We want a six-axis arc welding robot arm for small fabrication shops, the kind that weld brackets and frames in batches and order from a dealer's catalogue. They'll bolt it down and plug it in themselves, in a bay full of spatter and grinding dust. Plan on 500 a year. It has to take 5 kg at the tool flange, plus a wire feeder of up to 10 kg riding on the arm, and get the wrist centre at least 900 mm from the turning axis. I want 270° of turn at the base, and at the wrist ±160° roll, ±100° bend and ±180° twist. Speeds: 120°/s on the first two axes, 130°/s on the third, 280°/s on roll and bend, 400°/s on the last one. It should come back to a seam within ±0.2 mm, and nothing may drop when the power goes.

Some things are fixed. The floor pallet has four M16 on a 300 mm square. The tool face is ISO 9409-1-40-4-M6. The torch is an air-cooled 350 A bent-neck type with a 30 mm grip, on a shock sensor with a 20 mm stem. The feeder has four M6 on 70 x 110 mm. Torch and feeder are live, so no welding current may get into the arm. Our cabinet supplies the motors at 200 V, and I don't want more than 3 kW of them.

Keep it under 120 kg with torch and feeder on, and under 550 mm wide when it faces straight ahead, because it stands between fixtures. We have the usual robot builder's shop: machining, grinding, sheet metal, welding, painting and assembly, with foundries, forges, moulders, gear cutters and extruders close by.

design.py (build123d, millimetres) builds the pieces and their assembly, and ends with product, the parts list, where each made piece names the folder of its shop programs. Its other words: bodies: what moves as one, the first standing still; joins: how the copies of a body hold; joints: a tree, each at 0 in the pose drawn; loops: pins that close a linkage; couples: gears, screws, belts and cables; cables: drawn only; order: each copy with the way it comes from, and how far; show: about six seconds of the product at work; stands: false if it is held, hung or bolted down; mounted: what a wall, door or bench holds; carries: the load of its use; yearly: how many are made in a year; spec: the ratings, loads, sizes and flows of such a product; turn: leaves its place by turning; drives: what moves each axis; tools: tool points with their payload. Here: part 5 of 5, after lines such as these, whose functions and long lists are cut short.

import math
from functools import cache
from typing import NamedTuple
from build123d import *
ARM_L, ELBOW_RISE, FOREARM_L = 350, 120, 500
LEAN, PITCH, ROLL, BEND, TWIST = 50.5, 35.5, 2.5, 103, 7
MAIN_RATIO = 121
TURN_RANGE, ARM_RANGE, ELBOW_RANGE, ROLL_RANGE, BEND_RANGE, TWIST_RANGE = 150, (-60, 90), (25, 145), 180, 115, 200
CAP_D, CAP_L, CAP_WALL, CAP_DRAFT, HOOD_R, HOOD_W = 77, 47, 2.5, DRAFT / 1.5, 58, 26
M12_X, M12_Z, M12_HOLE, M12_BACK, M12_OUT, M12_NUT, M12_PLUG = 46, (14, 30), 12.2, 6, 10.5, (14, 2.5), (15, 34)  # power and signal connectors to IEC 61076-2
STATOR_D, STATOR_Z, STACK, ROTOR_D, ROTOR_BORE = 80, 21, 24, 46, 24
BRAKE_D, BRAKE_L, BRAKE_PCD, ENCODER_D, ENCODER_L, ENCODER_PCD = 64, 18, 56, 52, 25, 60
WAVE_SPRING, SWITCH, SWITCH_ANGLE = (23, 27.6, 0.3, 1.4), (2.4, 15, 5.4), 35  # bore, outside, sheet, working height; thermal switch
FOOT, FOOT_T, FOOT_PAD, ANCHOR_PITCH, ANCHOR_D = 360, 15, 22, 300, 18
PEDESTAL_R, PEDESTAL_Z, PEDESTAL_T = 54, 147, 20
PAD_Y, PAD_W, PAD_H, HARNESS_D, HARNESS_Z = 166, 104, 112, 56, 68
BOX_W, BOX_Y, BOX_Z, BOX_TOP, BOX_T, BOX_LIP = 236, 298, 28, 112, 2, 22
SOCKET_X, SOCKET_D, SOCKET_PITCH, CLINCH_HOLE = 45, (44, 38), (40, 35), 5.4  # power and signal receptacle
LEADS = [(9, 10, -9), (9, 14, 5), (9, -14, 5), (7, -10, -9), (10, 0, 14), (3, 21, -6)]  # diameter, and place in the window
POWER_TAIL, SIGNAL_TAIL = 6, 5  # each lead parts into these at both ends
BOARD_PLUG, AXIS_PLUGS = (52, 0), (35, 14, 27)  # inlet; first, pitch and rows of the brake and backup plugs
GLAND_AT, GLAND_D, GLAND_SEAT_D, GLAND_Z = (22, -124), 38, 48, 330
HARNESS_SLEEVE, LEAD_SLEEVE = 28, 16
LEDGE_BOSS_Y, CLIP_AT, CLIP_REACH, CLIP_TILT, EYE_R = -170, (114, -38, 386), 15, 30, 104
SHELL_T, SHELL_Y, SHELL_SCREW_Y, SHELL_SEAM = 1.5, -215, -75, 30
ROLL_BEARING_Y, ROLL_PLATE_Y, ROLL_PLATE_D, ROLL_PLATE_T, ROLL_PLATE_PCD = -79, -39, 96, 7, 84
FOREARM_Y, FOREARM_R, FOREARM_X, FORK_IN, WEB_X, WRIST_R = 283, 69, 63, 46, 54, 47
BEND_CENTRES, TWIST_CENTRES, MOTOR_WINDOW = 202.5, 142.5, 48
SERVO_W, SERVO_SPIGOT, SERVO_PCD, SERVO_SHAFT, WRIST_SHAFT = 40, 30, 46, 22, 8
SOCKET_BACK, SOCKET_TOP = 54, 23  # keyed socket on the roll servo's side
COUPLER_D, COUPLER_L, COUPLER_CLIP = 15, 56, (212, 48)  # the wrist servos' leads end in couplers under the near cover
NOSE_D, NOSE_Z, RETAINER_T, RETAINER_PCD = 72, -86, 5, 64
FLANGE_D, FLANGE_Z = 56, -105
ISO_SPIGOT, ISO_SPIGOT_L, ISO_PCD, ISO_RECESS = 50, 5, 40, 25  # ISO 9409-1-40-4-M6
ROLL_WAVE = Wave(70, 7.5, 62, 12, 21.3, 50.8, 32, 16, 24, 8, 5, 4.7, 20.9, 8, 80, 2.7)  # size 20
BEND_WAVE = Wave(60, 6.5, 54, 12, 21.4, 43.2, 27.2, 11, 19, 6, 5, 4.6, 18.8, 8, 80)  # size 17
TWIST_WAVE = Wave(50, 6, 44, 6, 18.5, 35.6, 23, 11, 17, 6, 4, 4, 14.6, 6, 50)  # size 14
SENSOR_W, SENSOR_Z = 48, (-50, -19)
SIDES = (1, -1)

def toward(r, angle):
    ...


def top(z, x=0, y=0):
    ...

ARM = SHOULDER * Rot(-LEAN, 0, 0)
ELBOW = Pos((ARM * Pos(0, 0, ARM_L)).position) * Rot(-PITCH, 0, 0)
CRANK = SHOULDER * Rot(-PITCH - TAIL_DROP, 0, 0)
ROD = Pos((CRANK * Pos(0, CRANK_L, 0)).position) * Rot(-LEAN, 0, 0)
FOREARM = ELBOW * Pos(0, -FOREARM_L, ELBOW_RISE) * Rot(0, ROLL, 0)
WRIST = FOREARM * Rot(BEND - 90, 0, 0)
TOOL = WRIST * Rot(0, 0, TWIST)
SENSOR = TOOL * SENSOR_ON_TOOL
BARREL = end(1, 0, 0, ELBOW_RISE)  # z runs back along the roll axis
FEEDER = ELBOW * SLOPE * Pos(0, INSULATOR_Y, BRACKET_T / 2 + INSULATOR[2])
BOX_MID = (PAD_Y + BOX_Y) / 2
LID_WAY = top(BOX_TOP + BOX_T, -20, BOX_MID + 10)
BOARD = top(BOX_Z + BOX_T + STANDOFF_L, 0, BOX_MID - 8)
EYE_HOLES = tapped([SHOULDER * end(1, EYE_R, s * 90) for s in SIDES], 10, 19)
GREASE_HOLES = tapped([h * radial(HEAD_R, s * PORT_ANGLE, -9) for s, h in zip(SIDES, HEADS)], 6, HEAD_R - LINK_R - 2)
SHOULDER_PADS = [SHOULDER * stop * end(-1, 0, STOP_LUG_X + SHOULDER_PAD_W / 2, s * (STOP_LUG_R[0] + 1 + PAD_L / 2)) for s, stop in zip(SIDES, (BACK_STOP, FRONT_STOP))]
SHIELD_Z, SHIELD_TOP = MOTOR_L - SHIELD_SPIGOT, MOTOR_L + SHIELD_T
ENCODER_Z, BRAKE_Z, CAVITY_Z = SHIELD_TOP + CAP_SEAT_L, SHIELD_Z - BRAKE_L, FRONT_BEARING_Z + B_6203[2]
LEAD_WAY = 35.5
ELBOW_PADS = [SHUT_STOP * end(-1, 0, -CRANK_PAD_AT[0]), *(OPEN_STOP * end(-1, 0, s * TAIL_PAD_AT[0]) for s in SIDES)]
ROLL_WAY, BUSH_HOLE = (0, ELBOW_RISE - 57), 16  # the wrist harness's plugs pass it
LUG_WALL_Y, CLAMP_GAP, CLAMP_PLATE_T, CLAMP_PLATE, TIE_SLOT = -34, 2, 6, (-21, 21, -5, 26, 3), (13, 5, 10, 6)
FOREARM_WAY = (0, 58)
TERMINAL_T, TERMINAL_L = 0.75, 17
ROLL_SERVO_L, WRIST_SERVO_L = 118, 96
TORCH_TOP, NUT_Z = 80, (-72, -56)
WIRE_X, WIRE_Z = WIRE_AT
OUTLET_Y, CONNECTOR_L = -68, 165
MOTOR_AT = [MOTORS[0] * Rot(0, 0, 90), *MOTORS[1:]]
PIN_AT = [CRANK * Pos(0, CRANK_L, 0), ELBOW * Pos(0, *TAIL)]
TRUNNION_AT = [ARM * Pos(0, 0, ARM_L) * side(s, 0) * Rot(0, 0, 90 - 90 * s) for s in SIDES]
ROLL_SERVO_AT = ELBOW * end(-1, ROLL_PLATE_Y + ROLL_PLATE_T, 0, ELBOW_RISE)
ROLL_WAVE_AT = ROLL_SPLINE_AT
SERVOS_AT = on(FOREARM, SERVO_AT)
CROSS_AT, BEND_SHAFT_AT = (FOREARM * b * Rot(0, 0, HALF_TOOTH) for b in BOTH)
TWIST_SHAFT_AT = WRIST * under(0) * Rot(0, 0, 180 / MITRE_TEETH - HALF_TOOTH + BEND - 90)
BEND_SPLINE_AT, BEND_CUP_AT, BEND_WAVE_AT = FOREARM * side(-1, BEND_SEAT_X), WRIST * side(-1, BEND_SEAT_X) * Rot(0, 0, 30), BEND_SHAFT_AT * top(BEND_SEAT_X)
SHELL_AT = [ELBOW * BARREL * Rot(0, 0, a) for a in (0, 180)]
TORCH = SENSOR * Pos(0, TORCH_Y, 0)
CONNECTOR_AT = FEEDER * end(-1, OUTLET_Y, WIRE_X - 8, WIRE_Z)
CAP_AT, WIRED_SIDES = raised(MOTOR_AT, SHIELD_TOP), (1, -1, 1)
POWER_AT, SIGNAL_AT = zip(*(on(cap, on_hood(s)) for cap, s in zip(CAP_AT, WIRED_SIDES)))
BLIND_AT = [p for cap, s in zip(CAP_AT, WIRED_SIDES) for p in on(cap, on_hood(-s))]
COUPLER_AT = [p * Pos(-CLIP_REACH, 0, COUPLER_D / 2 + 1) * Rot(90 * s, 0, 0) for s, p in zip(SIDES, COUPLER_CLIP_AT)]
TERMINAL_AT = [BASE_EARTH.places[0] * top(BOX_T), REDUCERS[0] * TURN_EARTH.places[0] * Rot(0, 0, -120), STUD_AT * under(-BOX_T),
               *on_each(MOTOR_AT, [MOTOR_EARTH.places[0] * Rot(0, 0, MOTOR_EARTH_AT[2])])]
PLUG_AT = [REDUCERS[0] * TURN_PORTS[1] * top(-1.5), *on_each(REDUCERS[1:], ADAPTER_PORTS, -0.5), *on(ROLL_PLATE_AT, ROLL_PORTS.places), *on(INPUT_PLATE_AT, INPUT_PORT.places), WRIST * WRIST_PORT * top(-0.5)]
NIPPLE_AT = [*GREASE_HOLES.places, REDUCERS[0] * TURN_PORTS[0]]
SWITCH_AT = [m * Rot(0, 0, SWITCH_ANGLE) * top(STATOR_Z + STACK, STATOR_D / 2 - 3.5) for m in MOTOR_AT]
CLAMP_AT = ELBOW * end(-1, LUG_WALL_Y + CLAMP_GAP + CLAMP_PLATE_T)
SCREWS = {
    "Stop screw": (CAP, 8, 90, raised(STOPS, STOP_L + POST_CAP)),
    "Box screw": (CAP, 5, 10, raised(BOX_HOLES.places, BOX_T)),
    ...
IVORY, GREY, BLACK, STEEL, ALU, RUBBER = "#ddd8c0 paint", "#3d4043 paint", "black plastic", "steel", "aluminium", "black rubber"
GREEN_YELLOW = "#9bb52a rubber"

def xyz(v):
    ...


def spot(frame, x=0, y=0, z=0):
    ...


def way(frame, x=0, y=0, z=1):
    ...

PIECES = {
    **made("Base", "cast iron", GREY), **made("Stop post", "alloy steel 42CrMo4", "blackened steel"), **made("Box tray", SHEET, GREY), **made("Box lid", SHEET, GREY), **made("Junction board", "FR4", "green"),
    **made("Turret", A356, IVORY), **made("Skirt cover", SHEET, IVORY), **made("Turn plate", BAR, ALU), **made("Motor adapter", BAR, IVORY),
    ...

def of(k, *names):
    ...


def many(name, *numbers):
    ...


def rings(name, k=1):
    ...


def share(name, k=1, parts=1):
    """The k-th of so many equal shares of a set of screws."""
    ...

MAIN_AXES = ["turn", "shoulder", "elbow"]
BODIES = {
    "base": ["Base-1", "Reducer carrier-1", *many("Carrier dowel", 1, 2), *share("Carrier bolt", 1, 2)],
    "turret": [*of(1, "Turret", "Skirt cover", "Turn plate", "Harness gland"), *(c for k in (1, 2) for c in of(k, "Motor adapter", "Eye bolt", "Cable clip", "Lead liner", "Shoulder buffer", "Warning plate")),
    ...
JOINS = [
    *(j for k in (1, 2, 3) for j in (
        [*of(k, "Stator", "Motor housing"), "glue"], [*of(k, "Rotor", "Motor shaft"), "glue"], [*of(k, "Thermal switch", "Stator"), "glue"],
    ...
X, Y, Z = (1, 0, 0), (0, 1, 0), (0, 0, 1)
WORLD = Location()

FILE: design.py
ARMS_APART = 90 + PITCH - LEAN  # between the lower arm and the roll axis


def hinge(name, on_body, moves, frame, axis, span=None):
    return {"name": name, "type": "hinge", "on": on_body, "moves": moves, "at": spot(frame), "axis": way(frame, *axis), **({"range": list(span)} if span else {})}


JOINTS = [
    hinge("turn", "base", "turret", top(PEDESTAL_Z), Z, (-TURN_RANGE, TURN_RANGE)),
    hinge("shoulder", "turret", "lower arm", ARM, X, (v + LEAN for v in ARM_RANGE)),
    # The controller also keeps the forearm between 65 degrees above level and 110 below, where the crank clears the harness and the forearm the turret;
    # the elbow's whole range is given with the lower arm near upright
    {**hinge("elbow", "lower arm", "elbow", ELBOW, X, (ARMS_APART - v for v in ELBOW_RANGE[::-1])), "after": {"shoulder": 45}},
    hinge("roll", "elbow", "forearm", ELBOW * BARREL * top(ROLL_BEARING_Y), Z, (-ROLL_RANGE - ROLL, ROLL_RANGE - ROLL)),
    hinge("bend", "forearm", "wrist", WRIST, X, (-BEND_RANGE - BEND, BEND_RANGE - BEND)),
    {**hinge("twist", "wrist", "flange", TOOL * top(NOSE_Z), Z, (-TWIST_RANGE - TWIST, TWIST_RANGE - TWIST)), "after": {"bend": 45 - BEND}},  # the torch clears the forearm once the wrist has opened
    hinge("crank", "turret", "crank", CRANK, X), hinge("rod", "crank", "rod", ROD, X),
    *(hinge(f"{axis} rotor", "turret", f"{axis} rotor", motor, Z) for axis, motor in zip(MAIN_AXES, MOTOR_AT)),
    hinge("roll rotor", "elbow", "roll rotor", ROLL_WAVE_AT, Z),
    hinge("twist rotor", "forearm", "twist rotor", SERVOS_AT[0], Z), hinge("bend rotor", "forearm", "bend rotor", SERVOS_AT[1], Z),
    hinge("bend input", "forearm", "bend input", BEND_WAVE_AT, Z), hinge("cross shaft", "wrist", "cross shaft", CROSS_AT, Z), hinge("twist input", "wrist", "twist input", TWIST_SHAFT_AT, Z),
]


def geared(follows, drive, ratio, *between):
    return {"follows": follows, "drive": drive, "ratio": ratio, "between": list(between), "unit": True}


COUPLES = [
    geared("turn rotor", "turn", -MAIN_RATIO, *of(1, "Input gear", "Reducer carrier")),
    geared("shoulder rotor", "shoulder", MAIN_RATIO, *of(2, "Input gear", "Reducer carrier")),
    geared("elbow rotor", "crank", -MAIN_RATIO, *of(3, "Input gear", "Reducer carrier")),
    geared("roll rotor", "roll", -ROLL_WAVE.ratio, *of(1, "Roll wave generator", "Roll flexspline")),
    geared("bend input", "bend", BEND_WAVE.ratio, *of(1, "Bend wave generator", "Bend flexspline")),
    geared("twist input", "twist", TWIST_WAVE.ratio, *of(1, "Twist wave generator", "Twist flexspline")),
    {"follows": "bend rotor", "drive": "bend input", "between": many("Pulley", 2, 4), "belt": "Bend belt-1"},
    {"follows": "cross shaft", "drive": "twist input", "ratio": -1, "between": many("Mitre gear", 1, 2)},
    # This belt lies on the forearm, so its motor also turns once for each turn of the bend, which the couple leaves out
    {"follows": "twist rotor", "drive": "cross shaft", "between": many("Pulley", 1, 3), "belt": "Twist belt-1"},
]
# The third motor turns the crank, and is listed on the elbow. The forearm's moment goes through rod and crank into the turret and passes the shoulder's reducer by,
# so with 5 kg at full reach the shoulder holds 107 N m and the crank 81, and they give 163 and 156 to reach full speed in 0.25 s
DRIVES = [
    {"joint": "turn", "by": of(1, "Stator", "Rotor"), "rated": 167, "peak": 412, "speed": 120, "brake": True},
    {"joint": "shoulder", "by": of(2, "Stator", "Rotor"), "rated": 167, "peak": 412, "speed": 120, "brake": True},
    {"joint": "elbow", "by": of(3, "Stator", "Rotor"), "rated": 167, "peak": 412, "speed": 130, "brake": True, "with": "shoulder"},
    {"joint": "roll", "by": of(1, "Roll servo", "Roll servo shaft"), "rated": 26, "peak": 74, "speed": 280, "brake": True},
    {"joint": "bend", "by": of(2, "Wrist servo", "Wrist servo shaft"), "rated": 17, "peak": 43, "speed": 280, "brake": True},
    {"joint": "twist", "by": of(1, "Wrist servo", "Wrist servo shaft"), "rated": 7, "peak": 23, "speed": 400, "brake": True, "with": "bend"},
]


# ---------------------------------------------------------------- Order of assembly
def put(copies, frame=WORLD, direction=Z, travel=200):
    return {"put": [copies] if isinstance(copies, str) else copies, "from": way(frame, *direction), "travel": travel}


def round_about(copies, frame, *moves):
    return {"put": [copies] if isinstance(copies, str) else copies, "path": [xyz((frame * Pos(*move)).position - frame.position) for move in moves]}


def back(direction):
    return tuple(-v for v in direction)


def group(name, first, *steps):
    return {"group": name, "steps": [{"put": [first] if isinstance(first, str) else first}, *steps]}


def screw(name, k=1, parts=1, travel=0):
    """Drives a share of the screws, one step for each direction."""
    ways = {}
    for copy in share(name, k, parts):
        ways.setdefault(tuple(way(SCREWS[name][3][int(copy.rsplit("-", 1)[1]) - 1])), []).append(copy)
    return [{"put": copies, "from": list(w), "travel": travel or SCREWS[name][2] + 60} for w, copies in ways.items()]


def motor_steps(k):
    m, s = MOTOR_AT[k - 1], WIRED_SIDES[k - 1]
    sockets = [step for name, place, nut in (("Signal socket", SIGNAL_AT[k - 1], k + 3), ("Power socket", POWER_AT[k - 1], k))
               for step in (round_about(f"{name}-{k}", place, (0, 0, -M12_OUT - CAP_WALL - 0.5), (0, s * 60, 0)), put(f"Socket nut-{nut}", place, Z, 30))]
    return [
        group(f"rotor {k}", f"Motor shaft-{k}", put(f"Rotor-{k}", m), put(f"Key-{2 * k}", m, X, 60)),
        group(f"shield {k}", f"End shield-{k}", put(f"Wave spring-{k}", m, back(Z)), put(rings("Rear bearing", k), m, back(Z)), put(of(k, "Brake body", "Brake disc"), m, back(Z)), *screw("Brake screw", k, 3),
              put(f"Earth terminal-{k + 3}", m), *screw("Motor earth screw", k, 3)),
        group(f"cap {k}", f"Encoder cap-{k}", *sockets, put(many("Hood plug", 2 * k - 1, 2 * k), BLIND_AT[2 * k - 1], Z, 50)),
        # The front bearing goes in by its outer ring; its inner one is backed through the seal's seat while the shaft is pressed home
        group(f"motor {k}", f"Motor housing-{k}", put(rings("Front bearing", k), m), put(f"Stator-{k}", m), put(f"Thermal switch-{k}", m), put(f"@rotor {k}", m), put(f"@shield {k}", m), *screw("Shield screw", k, 3),
              put(of(k, "Encoder case", "Encoder hub"), m), *screw("Encoder screw", k, 3), *screw("Encoder set screw", k, 3), put(f"@cap {k}", m), *screw("Cap screw", k, 3), put(f"Motor seal-{k}", m, back(Z)),
              put(f"Motor O-ring-{k}", m, back(Z)), put(f"Key-{2 * k - 1}", m, X, 100), put(f"Input gear-{k}", m, back(Z)), *screw("Gear screw", k, 3)),
    ]


def reducer(k):
    return of(k, "Reducer case", "Reducer carrier", "Reducer O-ring")


def each_side(frame, *names, first=1, travel=150):
    return [put(of(first + k, *names), frame, (s, 0, 0), travel) for k, s in enumerate(SIDES)]


def cartridge_steps(k, shaft, frame, *seals):
    """The first bearing goes on the bare shaft by its inner ring, and into the cartridge by its outer one; the second is pressed on both rings, with shaft and cartridge on a stepped anvil."""
    return [group(f"mitre shaft {k}", shaft, put(rings("Shaft bearing", 2 * k), frame, back(Z), 60)),
            group(f"cartridge {k}", f"Cartridge-{k}", *seals, put(f"@mitre shaft {k}", frame, Z, 80), put(rings("Shaft bearing", 2 * k - 1), frame, back(Z), 60),
                  put(f"Mitre gear-{k}", frame, back(Z), 60), *screw("Mitre set screw", k, 2))]

def port_plugs(*numbers):
    return [put(f"Port plug-{k}", PLUG_AT[k - 1], Z, 40) for k in numbers]


def rod_eye_steps(k):
    return [put(of(2 * k - 1, "Rod bearing cup", "Rod bearing cone"), ROD, X), put(f"Cone spacer-{k}", ROD, back(X)), put(of(2 * k, "Rod bearing cup", "Rod bearing cone"), ROD, back(X)),
            *each_side(ROD, "Sealing disc", first=2 * k - 1)]


def servo_steps(k):
    frame = SERVOS_AT[k - 1]
    return group(f"servo {k}", of(k, "Wrist servo", "Wrist servo shaft"), put(f"Servo plate-{k}", frame), *screw("Servo screw", k, 2), put(f"Pulley-{k}", frame), *screw("Pulley set screw", k, 4))


ORDER = [
    {"put": ["Base-1"]}, put(many("Carrier dowel", 1, 2)), put(many("Stop sleeve", 1, 2)), put(many("Stop post", 1, 2)), *screw("Stop screw"),
    group("box", "Box tray-1", put(many("Clinch nut", 1, 2, 3, 4), WORLD, back(Z), 20), put(many("Clinch nut", *range(5, 13)), WORLD, back(Y), 20), put(many("Standoff", 1, 2, 3, 4)), *screw("Standoff screw")),
    put("@box", WORLD, Y), *screw("Box screw", travel=200), round_about("Earth terminal-1", WORLD, (0, 40, 0), (0, 0, 100)), *screw("Base earth screw", travel=200),
    round_about("Entry grommet-1", WORLD, (0, 40, 0), (0, 0, 100)), put("Junction board-1"), *screw("Board screw"), put(of(1, "Receptacle", "Signal receptacle"), WORLD, Y), *screw("Receptacle screw"),
    group("lid", "Box lid-1", put("Lid gland-1"), put("Gland nut-1", WORLD, back(Z)), put("Box gasket-1", WORLD, back(X), 40), put("Box gasket-2", WORLD, X, 40),
          put("Earth terminal-3", WORLD, back(X), 40), *screw("Lid earth screw"), put("Earth nut-1", WORLD, X, 40)),
    put("@lid"), *screw("Lid screw"),
    *(s for k in (1, 2, 3) for s in motor_steps(k)),
    group("turn reducer", "Turn plate-1", put(reducer(1), WORLD, back(Z)), *screw("Case screw", 1, 3), put("Grease nipple-3", NIPPLE_AT[2], Z, 50), *port_plugs(1),
          put("Earth terminal-2", WORLD, back(Z)), *screw("Plate earth screw")),
    group("turret", "Turret-1", put("@turn reducer", WORLD, back(Z)), *screw("Turn plate screw", travel=150), put("Harness gland-1", WORLD, Z, 450), *each_side(WORLD, "Lead liner"),
          *(put(f"Shoulder buffer-{k}", p, Z, 30) for k, p in enumerate(SHOULDER_PADS, 1))),
    put("@turret"), *screw("Carrier bolt", 1, 2, 550), round_about("@motor 1", WORLD, (0, 0, 230), (0, 300, 0)), *screw("Motor screw", 1, 3, 500),
    *(round_about(f"{name} plug-1", WORLD, (-10, 0, 0), (0, 0, 400)) for name in ("Power", "Signal")),
    group("rod", "Link rod-1", *rod_eye_steps(1), *rod_eye_steps(2)),
    # Each rod pin is pressed against a sleeve that stands in the far lug's empty bore, and backs sealing disc, cones and spacer as one solid stack
    group("crank", "Crank-1", put("@rod", ROD, Z), put("Rod pin-1", WORLD, X), *each_side(WORLD, "Rod shim"), *each_side(WORLD, "Crank pin cap"), *screw("Crank pin screw")),
    group("crank hub", "Crank hub-1", put(rings("Support bearing"), WORLD, back(X)), put(many("Crank dowel", 1, 2), WORLD, X)),
    group("lower arm", "Lower arm-1", put(many("Carrier dowel", 3, 4), WORLD, X), *(put(f"Elbow buffer-{k}", ARM * p, Z, 20) for k, p in enumerate(ELBOW_PADS, 1)), put("@crank", ARM, Y), put("@crank hub", WORLD, back(X))),
    put("@lower arm", WORLD, back(Y), 500),
    put(reducer(2), WORLD, X), *screw("Case screw", 2, 3), *screw("Carrier bolt", 2, 2),
    put(reducer(3), WORLD, back(X)), *screw("Case screw", 3, 3), *screw("Crank bolt"),
    put(many("Link O-ring", 1, 2), WORLD, X), put(many("Link O-ring", 3, 4), WORLD, back(X)), *each_side(WORLD, "Motor adapter"), *screw("Adapter screw"),
    *port_plugs(2, 3, 4, 5), put("@motor 2", WORLD, X), *screw("Motor screw", 2, 3, 160), put("@motor 3", WORLD, back(X)), *screw("Motor screw", 3, 3, 160),
    *(put(of(k, "Power plug", "Signal plug"), POWER_AT[k - 1], Z, 40) for k in (2, 3)),
    *(put(f"Grease nipple-{k}", p, Z, 100) for k, p in enumerate(GREASE_HOLES.places, 1)), *(put(f"Eye bolt-{k}", p) for k, p in enumerate(EYE_HOLES.places, 1)),
    *each_side(WORLD, "Cable clip"), *screw("Clip screw"), *screw("Earth screw"), *each_side(WORLD, "Warning plate"), *screw("Warning screw"),
    group("roll servo", of(1, "Roll servo", "Roll servo shaft"), put("Roll plate-1", ROLL_SERVO_AT), *screw("Roll servo screw"), put("Roll wave generator-1", ROLL_SERVO_AT), *screw("Roll end screw"),
          *screw("Hub set screw", 1, 3), put("Roll O-ring-1", ROLL_SERVO_AT), *port_plugs(6, 7)),
    group("elbow", "Elbow housing-1", *each_side(ELBOW, "Inner elbow seal"), *each_side(ELBOW, "Elbow bearing cup", "Elbow bearing cone"), *each_side(ELBOW, "Elbow seal"), put("Harness bush-1", ELBOW, back(Y)),
          *(round_about(copies, ELBOW, (0, 8, 0), (0, 0, -200)) for copies in (many("Clamp spacer", 1, 2), "Harness clamp-1")), *screw("Harness clamp screw"),
          put(rings("Roll bearing"), ELBOW, back(Y)), *screw("Roll bearing screw")),
    *(group(f"trunnion {k}", name, put(f"Elbow shim-{k}", p, back(Z), 60)) for k, (name, p) in enumerate(zip(of(1, "Trunnion", "Far trunnion"), TRUNNION_AT), 1)),
    put("@elbow", ARM, Z), put("@trunnion 1", WORLD, X), put("@trunnion 2", WORLD, back(X)), *screw("Trunnion screw"), *screw("Draw screw"), put("Rod pin-2", WORLD, X), *each_side(WORLD, "Rod shim", first=3),
    *each_side(WORLD, "Tail pin cap"), *screw("Tail pin screw"),
    *cartridge_steps(1, "Cross shaft-1", CROSS_AT, put("Input seal-1", CROSS_AT, Z, 60), put("Cartridge O-ring-1", CROSS_AT, back(Z), 60)), *cartridge_steps(2, "Twist shaft-1", TWIST_SHAFT_AT),
    group("retainer", "Retainer-1", put("Flange seal-1", WRIST)),
    group("flange", "Tool flange-1", put("@retainer", WRIST), put("Inner flange shim-1", WRIST), put(rings("Flange bearing"), WRIST), put("Flange plate-1", WRIST), put("Flange dowel-1", WRIST, back(Z))),
    group("nose", "Twist housing-1", put("Outer flange shim-1", WRIST, back(Z)), put("@flange", WRIST, back(Z)), *screw("Retainer screw"), put("Twist flexspline-1", WRIST), *screw("Twist cup screw"), put("Twist circular spline-1", WRIST),
          *screw("Twist spline screw"), put("Twist O-ring-1", WRIST)),
    group("twist drive", "@cartridge 2", put("Twist wave generator-1", WRIST, back(Z)), put("End washer-1", WRIST, back(Z)), *screw("Twist end screw"), *screw("Hub set screw", 3, 3)),
    group("wrist", "Wrist housing-1", *each_side(WRIST, "Wrist bearing outer", "Wrist bearing inner"), *port_plugs(9), put("@twist drive", WRIST, back(Z)),
          *screw("Cartridge screw", 2, 2), put("@nose", WRIST, back(Z)), *screw("Corner screw")),
    group("bend drive", "Bend shaft-1", put(rings("Pilot bearing"), BEND_SHAFT_AT, back(Z)), put("Bend wave generator-1", BEND_SHAFT_AT), *screw("Hub set screw", 2, 3), put("Bend spacer-1", BEND_SHAFT_AT)),
    # The bend shaft is pressed home on the bench, with the bearing's inner ring backed through the seal's empty seat
    group("input plate", "Input plate-1", put(rings("Shaft bearing", 5), FOREARM, X), put("@bend drive", FOREARM, X), put("Input seal-2", FOREARM, back(X)), put("Bend O-ring-1", FOREARM, X), *port_plugs(8)),
    *(group(f"sleeve {k}", f"Wrist sleeve-{k}", put(f"Wrist shim-{k}", FOREARM, (-s, 0, 0))) for k, s in enumerate(SIDES, 1)),
    *(group(f"coupler {k}", f"Coupler-{k}", put(f"Coupler clip-{k}", p, Z, 60)) for k, p in enumerate(COUPLER_AT, 1)),
    servo_steps(1), servo_steps(2),
    group("forearm", "Forearm-1", put("Harness bush-2", FOREARM, Y), put("@wrist", FOREARM, back(Y)), put("@cartridge 1", FOREARM, X), *screw("Cartridge screw", 1, 2), put("Bend flexspline-1", FOREARM, back(X)), *screw("Bend cup screw"),
          put("@sleeve 1", FOREARM, X), put("@sleeve 2", FOREARM, back(X)), *screw("Near sleeve screw"), put("Bend circular spline-1", FOREARM, back(X)), *screw("Bend spline screw"),
          put("@input plate", FOREARM, back(X)), *screw("Far sleeve screw"), *each_side(FOREARM, "Pulley", first=3), *screw("Pulley set screw", 2, 2),
          put("@servo 1", FOREARM, X), put("@servo 2", FOREARM, back(X)), *screw("Servo plate screw"), {"put": of(1, "Twist belt", "Bend belt"), "in_place": "threaded"},
          put("@coupler 1", FOREARM, X), put("@coupler 2", FOREARM, X), *screw("Coupler screw"), put("Roll shaft-1", FOREARM, Y), *screw("Forearm screw", travel=160)),
    put("@forearm", FOREARM, back(Y)), *screw("Roll shaft screw", travel=220), put("Roll flexspline-1", ELBOW, Y), *screw("Roll cup screw", travel=220),
    put("Roll circular spline-1", ELBOW, Y), *screw("Roll spline screw", travel=200), put("@roll servo", ELBOW, Y), *screw("Roll plate screw", travel=200),
    *each_side(FOREARM, "Side cover"), *screw("Cover screw"),
    *(round_about(f"Barrel shell-{k}", frame * Rot(0, 0, 90 - SHELL_SEAM), (60, 0, 0), (100, -170, 0)) for k, frame in enumerate(SHELL_AT, 1)), *screw("Shell screw"),
    group("rear cover", "Rear shell-1", put("Rear end-1", ELBOW, Y)), put("@rear cover", ELBOW, Y, 250), *screw("Rear cover screw"),
    round_about("Skirt cover-1", WORLD, (0, 0, 125), (0, 300, 0)), *screw("Skirt screw"),
    group("feeder", "Feeder bridge-1", put("Insulator-1", FEEDER), put("Wire feeder-1", FEEDER), put(many("Insulating washer", 1, 2, 3, 4), FEEDER, back(Z), 20),
          put(many("Feeder washer", 1, 2, 3, 4), FEEDER, back(Z), 20), *screw("Feeder screw"), put("Torch connector-1", CONNECTOR_AT)),
    group("bracket", "Feeder tray-1", put(of(1, "Near wedge", "Far wedge"), ELBOW), *screw("Wedge screw"), put(many("Bracket nut", 1, 2), ELBOW, back(X), 20), put(many("Bracket nut", 3, 4), ELBOW, X, 20),
          put("@feeder", ELBOW), *screw("Foot screw"), round_about(many("Bracket nut", 5, 6), ELBOW, (0, 0, 22), (150, 0, 0)), *screw("Bridge screw"),
          round_about(many("Bridge nut", 1, 2), ELBOW, (0, 30, 0), (0, 0, 20), (150, 0, 0))),
    put("@bracket", ELBOW), *screw("Tray screw"),
    put("Mount ring-1", TOOL, back(Z)), *screw("Mount screw"), put("Torch arm-1", TOOL, back(Y)), put("Mount pin-1", TOOL, X), *screw("Lock screw"),
    put(of(1, "Shock sensor", "Sensor boot"), SENSOR, back(Y)), put("Stem cap-1", SENSOR, back(Y)), *screw("Stem screw"), put("Torch clamp-1", SENSOR, back(Y)),
    put(of(1, "Torch body", "Torch sleeve", "Torch nut", "Torch neck", "Torch nozzle"), SENSOR, back(Y)), put("Torch clamp-2", SENSOR, back(Y)), *screw("Torch clamp screw"),
]


# ---------------------------------------------------------------- Cables
def run(body, frame, *points):
    """Points on a body: (x, y, z), and after them the cable's direction if it is held there."""
    return [(body, Vector(spot(frame, *p[:3])), Vector(way(frame, *p[3])) if len(p) > 3 else None) for p in points]


def cable(d, finish, *runs):
    points = [p for r in runs for p in r]
    along = lambda k: sum(((points[j + 1][1] - points[j][1]).normalized() for j in (k - 1, k) if 0 <= j < len(points) - 1), Vector()).normalized()
    return {"d": d, "finish": finish, "through": [[body, [round(v, 1) for v in p], xyz(held or along(k))] for k, (body, p, held) in enumerate(points)]}


def tie(body, frame, x, y, z):
    """A cable tie round a bundle of those half widths."""
    return cable(3, "white plastic", run(body, frame, *((u * x, v * y, z) for u, v in ((0, 1), (0.85, 0.85), (1, 0), (0.85, -0.85), (0, -1), (-0.85, -0.85), (-1, 0), (-0.85, 0.85), (-0.1, 1)))))


def from_box(lead):
    """From where it parts in the box, through the grommet in the base's window and the web between the stops."""
    _, x, z = LEADS[lead]
    return run("base", WORLD, *((x, y, HARNESS_Z + z, back(Y)) for y in (PAD_Y + 40, PAD_Y + 8, PAD_Y - 14, PAD_Y - 46)))


def to_receptacle(lead, s):
    _, x, z = LEADS[lead]
    return run("base", WORLD, (x, PAD_Y + 40, HARNESS_Z + z, Y), (s * SOCKET_X + x / 2, BOX_Y - 14, HARNESS_Z + 2 + z / 2, Y))


def turn_coil(r, z, x):
    """Two and a half turns round the pedestal, then up inside the turret's front; over the whole turn the coils shrink by a sixth and swell by a quarter."""
    spiral = [(*toward(r, 150 + 45 * k), z + 4.5 * k) for k in range(18)]
    rise = [(*toward(r / 2 + 59, 228 + x / 4), z + 90), (x - 11, -math.sqrt(115 ** 2 - (x - 11) ** 2), 198), (x, -math.sqrt(113 ** 2 - x * x), 240, Z)]
    return [*run("base", WORLD, *spiral[:9]), *run("turret", WORLD, *spiral[9:], *rise)]


def into_plugs(k, lead, *between):
    """The two tails of a main motor's lead; between: points of their way, on the connector."""
    return [cable(d, RUBBER, lead[-1:], run("turret", places[k], *between, (0, 0, M12_PLUG[1], back(Z)))) for d, places in ((POWER_TAIL, POWER_AT), (SIGNAL_TAIL, SIGNAL_AT))]


def inside_motor(k):
    """Phases, earth, brake, thermal pair and encoder, from their connectors."""
    m, behind_wall = MOTOR_AT[k], (0, 0, -CAP_WALL - M12_BACK, back(Z))
    power, signal = run("turret", POWER_AT[k], behind_wall), run("turret", SIGNAL_AT[k], behind_wall)
    down = lambda x, y: run("turret", m, (LEAD_WAY + x, y, ENCODER_Z + 2, back(Z)), (LEAD_WAY + x, y, SHIELD_Z - 4, back(Z)))
    return [cable(3.5, RUBBER, power, down(1, -0.7), run("turret", m, (LEAD_WAY, 0, STATOR_Z + STACK + 4.5))),
            cable(2, RUBBER, signal, down(-2, -0.5), run("turret", m, (BRAKE_D / 2, 0, BRAKE_Z + 6))),
            cable(2, RUBBER, signal, down(0, 2.2), run("turret", SWITCH_AT[k], (SWITCH[0] / 2, -SWITCH[1] / 2, SWITCH[2] / 2, Y))),
            cable(3, RUBBER, signal, run("turret", m, (ENCODER_D / 2 + 3, 0, ENCODER_Z + 19, back(X)))),
            cable(2.5, GREEN_YELLOW, power, run("turret", CAP_AT[k], (38, 0, 12)), run("turret", TERMINAL_AT[k + 3], (TERMINAL_L, 0, 2.4, back(X))))]


def to_shoulder(s):
    """Round the gallery, out of the turret's side, through the clip and up to the motor."""
    (x, y, z), (u, v) = CLIP_AT, toward(1, CLIP_TILT)
    return run("turret", WORLD, (s * 60, -89, 277), (s * 92, -36, 282), (s * 95, -3, 308), (s * 102, -2, 332), (s * 124, -32, 358),
               (s * (x + LEAD_SLEEVE / 2 + 1), y - u * CLIP_REACH, z - v * CLIP_REACH, (0, -v, u)), (s * 146, -73, 436), (s * 182, -93, 470))


def up_the_arm(x):
    """From the gland to the clamp in the elbow's lug, in front of the trunnions; x sets the two leads side by side."""
    y = LUG_WALL_Y + CLAMP_GAP + CLAMP_PLATE_T + LEADS[4][0] / 2
    return [*run("turret", Pos(x, 0, 0), (*GLAND_AT, 300, Z), (*GLAND_AT, 352, Z), (24, -148, 425), (26, -193, 496)),
            *run("lower arm", ARM * Pos(x, 0, 0), (25, -32, -44), (23, -62, 3), (12, -56, 60), (2, -42, 150), (0, -30, 260)), *run("elbow", ELBOW, (x, y - 1, -30), (x, y, TIE_SLOT[1], Z))]


# Two and a half turns, which lie between radius 40 and 60 over the whole roll
ROLL_COIL = [(x, -y, ELBOW_RISE + z) for r, a, y in [(54, -79, 119), *((48, 45 * k - 30, 139 + 1.7 * k) for k in range(17)), (48, 733, 169), (51, 790, 179)] for x, z in [toward(r, a)]]
WAY_Z, HARNESS_END = FOREARM_WAY[1], (24, 246, 24)
TO_TURN_MOTOR = run("turret", WORLD, (-20, -107, 274), (-35, -82, 297), (-54, -48, 312), (-68, -8, 319))
TORCH_LOOP = [*run("elbow", CONNECTOR_AT, (0, 0, CONNECTOR_L, Z)), *run("elbow", WORLD, (-10, 318, 1268), (-66, 250, 1272), (-140, 162, 1240), (-180, 59, 1183)),
              *run("flange", WORLD, (-215, -61, 1143), (-218, -185, 1112), (-180, -262, 1152), (-132, -300, 1203), (-76, -328, 1232), (-14, -355, 1218)), *run("flange", TORCH, (0, 0, TORCH_TOP, back(Z)))]

# Rails, all from the cabinet; the stop buttons on cabinet and pendant drop its main contactor and the brake rail.
# Through the power receptacle (shell 28):
#   200 V three-phase from six amplifiers, which trip on overload: 4.3 A rated and 13 A peak on 1.25 mm2 to each main motor, 1.3 A and 4 A on 0.5 mm2 to each 40 mm servo
#   24 V, 3 A for the brakes, which take 2 A; each returns through its own relay and release button in the cabinet, and has its own fuse and suppressor on the junction board
# Through the signal receptacle (shell 24, which takes no other plug):
#   5 V, 0.6 A and a serial pair for each encoder; the board's 3.6 V cell keeps their turn counts, by a backup pair into each lead
# Each motor lead is a hybrid servo cable: phases, the earth of its motor and of the link that carries it, and in screens of their own the brake, encoder and backup pairs; the wrist harness holds those of bend and twist.
# The main motors' thermal switches, on a pair in their leads, and the shock sensor's contact lie in the stop circuit. Base, lid, turn plate and main motors have an earth screw and lead of their own.
# From the welding source, which lies past the floor ends of hose and cable: gas, and 350 A on the welding cable; 24 V 4 A for feeder and gas valve come on the control lead.
# The wire's spool stands on the floor, and is left out with its conduit
CABLES = [
    *(cable(d, RUBBER, to_receptacle(lead, s)) for lead in range(5) for d, s in ((POWER_TAIL, 1), (SIGNAL_TAIL, -1))),
    cable(LEADS[0][0], RUBBER, from_box(0), turn_coil(80, 66, -14), TO_TURN_MOTOR), *into_plugs(0, TO_TURN_MOTOR, (-18, 0, M12_PLUG[1] + 20)),  # turn motor
    cable(LEADS[1][0], RUBBER, from_box(1), turn_coil(100, 66, 42), to_shoulder(1)), *into_plugs(1, to_shoulder(1)),  # shoulder motor
    cable(LEADS[2][0], RUBBER, from_box(2), turn_coil(80, 77, -40), to_shoulder(-1)), *into_plugs(2, to_shoulder(-1)),  # elbow motor
    *(c for k in range(3) for c in inside_motor(k)),
    cable(LEADS[3][0], RUBBER, from_box(3), turn_coil(90, 66, 12), up_the_arm(-5), run("elbow", ELBOW, (-3, -7, 52), (0, 17, 80), (0, ROLL_PLATE_Y + ROLL_PLATE_T + SOCKET_BACK, ELBOW_RISE - SOCKET_TOP))),  # roll servo
    cable(LEADS[4][0], RUBBER, from_box(4), turn_coil(91, 77, 26), up_the_arm(4), run("elbow", ELBOW, (2, -17, 50), (0, -54, ROLL_WAY[1], back(Y)), (0, -88, ROLL_WAY[1], back(Y)), *ROLL_COIL[:10]),
          run("forearm", ELBOW, *ROLL_COIL[10:]), run("forearm", FOREARM, (0, FOREARM_Y + 4, WAY_Z, back(Y)), (0, FOREARM_Y - 16, WAY_Z, back(Y)), (8, 250, 46), HARNESS_END)),  # wrist harness
    *(cable(POWER_TAIL, RUBBER, run("forearm", FOREARM, HARNESS_END, (42, 254, 8 + s * 12), (59, 256, s * 25)), run("forearm", p, (0, 0, COUPLER_L / 2, back(Z))))
      for s, p in zip(SIDES, COUPLER_AT)),  # its branches, through the hatch to the couplers
    *(cable(5, RUBBER, run("forearm", FOREARM, *lead, (72, 165, s * 19), (66, 170, s * 31)), run("forearm", p, (0, 0, -COUPLER_L / 2, Z))) for s, p, lead in zip(SIDES, COUPLER_AT, (
        [(WRIST_SERVO_L - WEB_X, BEND_CENTRES, 0, X), (62, 196, 2), (72, 180, 7)],
        [(-32, TWIST_CENTRES, 1 - SERVO_W / 2, back(Z)), (-20, 152, -35), (5, 170, -34), (30, 182, -24), (50, 186, -14), (66, 178, -9)]))),  # leads of the bend and twist servos
    cable(HARNESS_SLEEVE, RUBBER, up_the_arm(0)[:6]),  # sleeve between turret and arm
    *(cable(LEAD_SLEEVE, RUBBER, to_shoulder(s)[4:8]) for s in SIDES),  # sleeves in the clips
    cable(2, "nylon cord", run("elbow", CLAMP_AT, *((x, TIE_SLOT[1], z) for x, z in ((-TIE_SLOT[0], 0), (-9, -8), (0, -11), (9, -9), (TIE_SLOT[0], 0))))),  # tie of the harness clamp
    cable(3, GREEN_YELLOW, run("base", TERMINAL_AT[0], (TERMINAL_L, 0, 2.4, X), (34, 0, 24)), run("base", WORLD, (SOCKET_X + 12, BOX_Y - 14, HARNESS_Z, Y))),  # earth
    cable(LEADS[5][0], GREEN_YELLOW, run("base", TERMINAL_AT[0], (TERMINAL_L, 0, 2.4, X), (30, 4, 18), (14, 8, 36), (-12, 7, 28)), from_box(5)[1:], turn_coil(101, 77, 0)[:16],
          run("turret", WORLD, (*toward(110, 142), 176)), run("turret", TERMINAL_AT[1], (TERMINAL_L, 0, 2.4, back(X)))),  # earth, past the turn bearing
    cable(3, GREEN_YELLOW, run("base", TERMINAL_AT[0], (TERMINAL_L, 0, 2.4, X), (36, -8, 16)), run("base", WORLD, (88, 226, 92), (108, 230, 98)), run("base", TERMINAL_AT[2], (TERMINAL_L, 0, 2.4, back(X)))),  # earth of the lid
    cable(6, RUBBER, run("base", WORLD, (SOCKET_X, BOX_Y - 14, HARNESS_Z - 8, back(Y)), (SOCKET_X - 2, BOX_MID + 14, HARNESS_Z + 6)), run("base", BOARD, (*BOARD_PLUG, 12, back(Z)))),  # brake rail and its six switched returns
    *(cable(2.5, RUBBER, run("base", BOARD, (AXIS_PLUGS[0] - k * AXIS_PLUGS[1], s * AXIS_PLUGS[2], 8, Z)), run("base", WORLD, (0.8 * (AXIS_PLUGS[0] - k * AXIS_PLUGS[1]), BOX_MID + s * 12, HARNESS_Z + 4)), from_box(min(k, 4))[:1])
      for k in range(6) for s in SIDES),  # backup and brake pairs, into the sheaths of the leads
    cable(24, "#3a3f45 rubber", TORCH_LOOP),  # torch cable
    cable(30, "#3a3f45 rubber", TORCH_LOOP[:3]),  # its bend protector
    tie("elbow", CONNECTOR_AT, 20, 22, 0.6 * CONNECTOR_L), tie("base", Pos(15, 583, 341) * Rot(10, 0, 0), 10, 25, 0),  # round the plug's case, and round hose and welding cable
    cable(5, RUBBER, run("elbow", CONNECTOR_AT, (0, -21, 110), (-4, -26, 160)), [(body, p + Vector(-6, 0, -15), None) for body, p, _ in TORCH_LOOP[1:8]], run("flange", WORLD, (-70, -340, 1205)),
          run("flange", TORCH, (4, -19, 90), (-8, -20, 45), (-27, 2, 5)), run("flange", SENSOR, (-36, -24, -16), (-SENSOR_W / 2, -2, -32))),  # shock sensor
    cable(7, RUBBER, run("elbow", CONNECTOR_AT, (0, -18, 55)), run("elbow", WORLD, (-10, 290, 1117), (-45, 197, 1081), (-11, 191, 1032)), run("elbow", FEEDER, (-4, -118, 26, Y))),  # its plug lead to the feeder
    cable(11, "#1f9a62 rubber", run("elbow", FEEDER, (16, -92, 30, X), (66, -64, 53), (62, 10, 84), (55, 74, 68)), run("elbow", WORLD, (12, 517, 897), (10, 500, 816)),
          run("base", WORLD, (10, 516, 666), (10, 552, 513), (10, 599, 345), (10, 622, 216), (10, 543, 87), (10, 453, 16), (-40, 400, 5.5))),  # gas hose
    cable(15, RUBBER, run("elbow", FEEDER, (WIRE_X, 125, 56, Y)), run("elbow", WORLD, (20, 506, 824), (20, 482, 745)),
          run("base", WORLD, (20, 481, 654), (20, 504, 506), (20, 566, 337), (20, 551, 226), (20, 471, 122), (20, 406, 54), (-30, 360, 7.5))),  # welding cable
    cable(12, "#6b5a44 rubber", run("elbow", FEEDER, (WIRE_X + 12, -46, 70, (1, 0.8, 0)), (66, 14, 62)), run("elbow", WORLD, (68, 470, 920), (66, 486, 821), (62, 474, 757), (40, 414, 730), (-28, 387, 747), (-95, 431, 823)),
          run("elbow", FEEDER, (-72, 131, 25), (-20, 76, 30))),  # current lead, in a slack loop
    cable(8, RUBBER, run("elbow", FEEDER, (20, 84, 84, Y)), run("elbow", WORLD, (40, 556, 860), (40, 582, 777)),
          run("base", WORLD, (40, 593, 632), (40, 563, 491), (36, 510, 388), (10, 410, 290), (-35, 305, 205), (-125, 235, 125), (-215, 240, 20), (-270, 340, 4), (-200, 400, 80), (-90, 320, 205), (-28, 252, 190)),
          run("base", LID_WAY, (0, 0, 30, back(Z)), (0, 0, -8, back(Z))),
          run("base", WORLD, (-SOCKET_X + 10, BOX_Y - 14, HARNESS_Z - 6, (-0.7, 1, -0.3)))),  # control lead, with a loop on the floor for the arm's whole reach
]

product = {
    "name": "Six-axis arc welding robot", "yearly": 500, "pieces": PIECES, "bodies": BODIES, "joins": JOINS, "joints": JOINTS, "couples": COUPLES, "drives": DRIVES,
    "loops": [{"between": ["rod", "elbow"], "at": spot(PIN_AT[1]), "axis": list(X)}],
    "carries": [{"on": ["Wire feeder-1"], "newtons": 60}],  # the elbow is rated for 10 kg of feeder
    "tools": [{"on": "Tool flange-1", "at": spot(TOOL, z=FLANGE_Z), "payload_kg": 5}],
    "cables": CABLES,
    "order": ORDER,
    "show": [{"move": {"turn": -35, "shoulder": 55, "elbow": -10, "roll": 25, "bend": -45, "twist": -40}, "seconds": 1.6},
             {"move": {"turn": 0, "shoulder": 48, "elbow": -2, "roll": 0, "bend": -48, "twist": 0}, "seconds": 1.2, "steady": True},
             {"move": {"turn": 35, "shoulder": 55, "elbow": -10, "roll": -25, "bend": -45, "twist": 40}, "seconds": 1.2, "steady": True},
             {"move": {"turn": 60, "shoulder": 80, "elbow": -62, "roll": -50, "bend": -70, "twist": 80}, "seconds": 1.2},
             {"move": dict.fromkeys(("turn", "shoulder", "elbow", "roll", "bend", "twist"), 0), "seconds": 1.6}],
    "stands": False, "mounted": ["Base-1"],
    "spec": {"grams": 109000, "volts": 200, "watts": 2600, "mates": [["Base-1", f"holes {ANCHOR_PITCH}"], ["Tool flange-1", f"PCD {ISO_PCD}"]]},
}
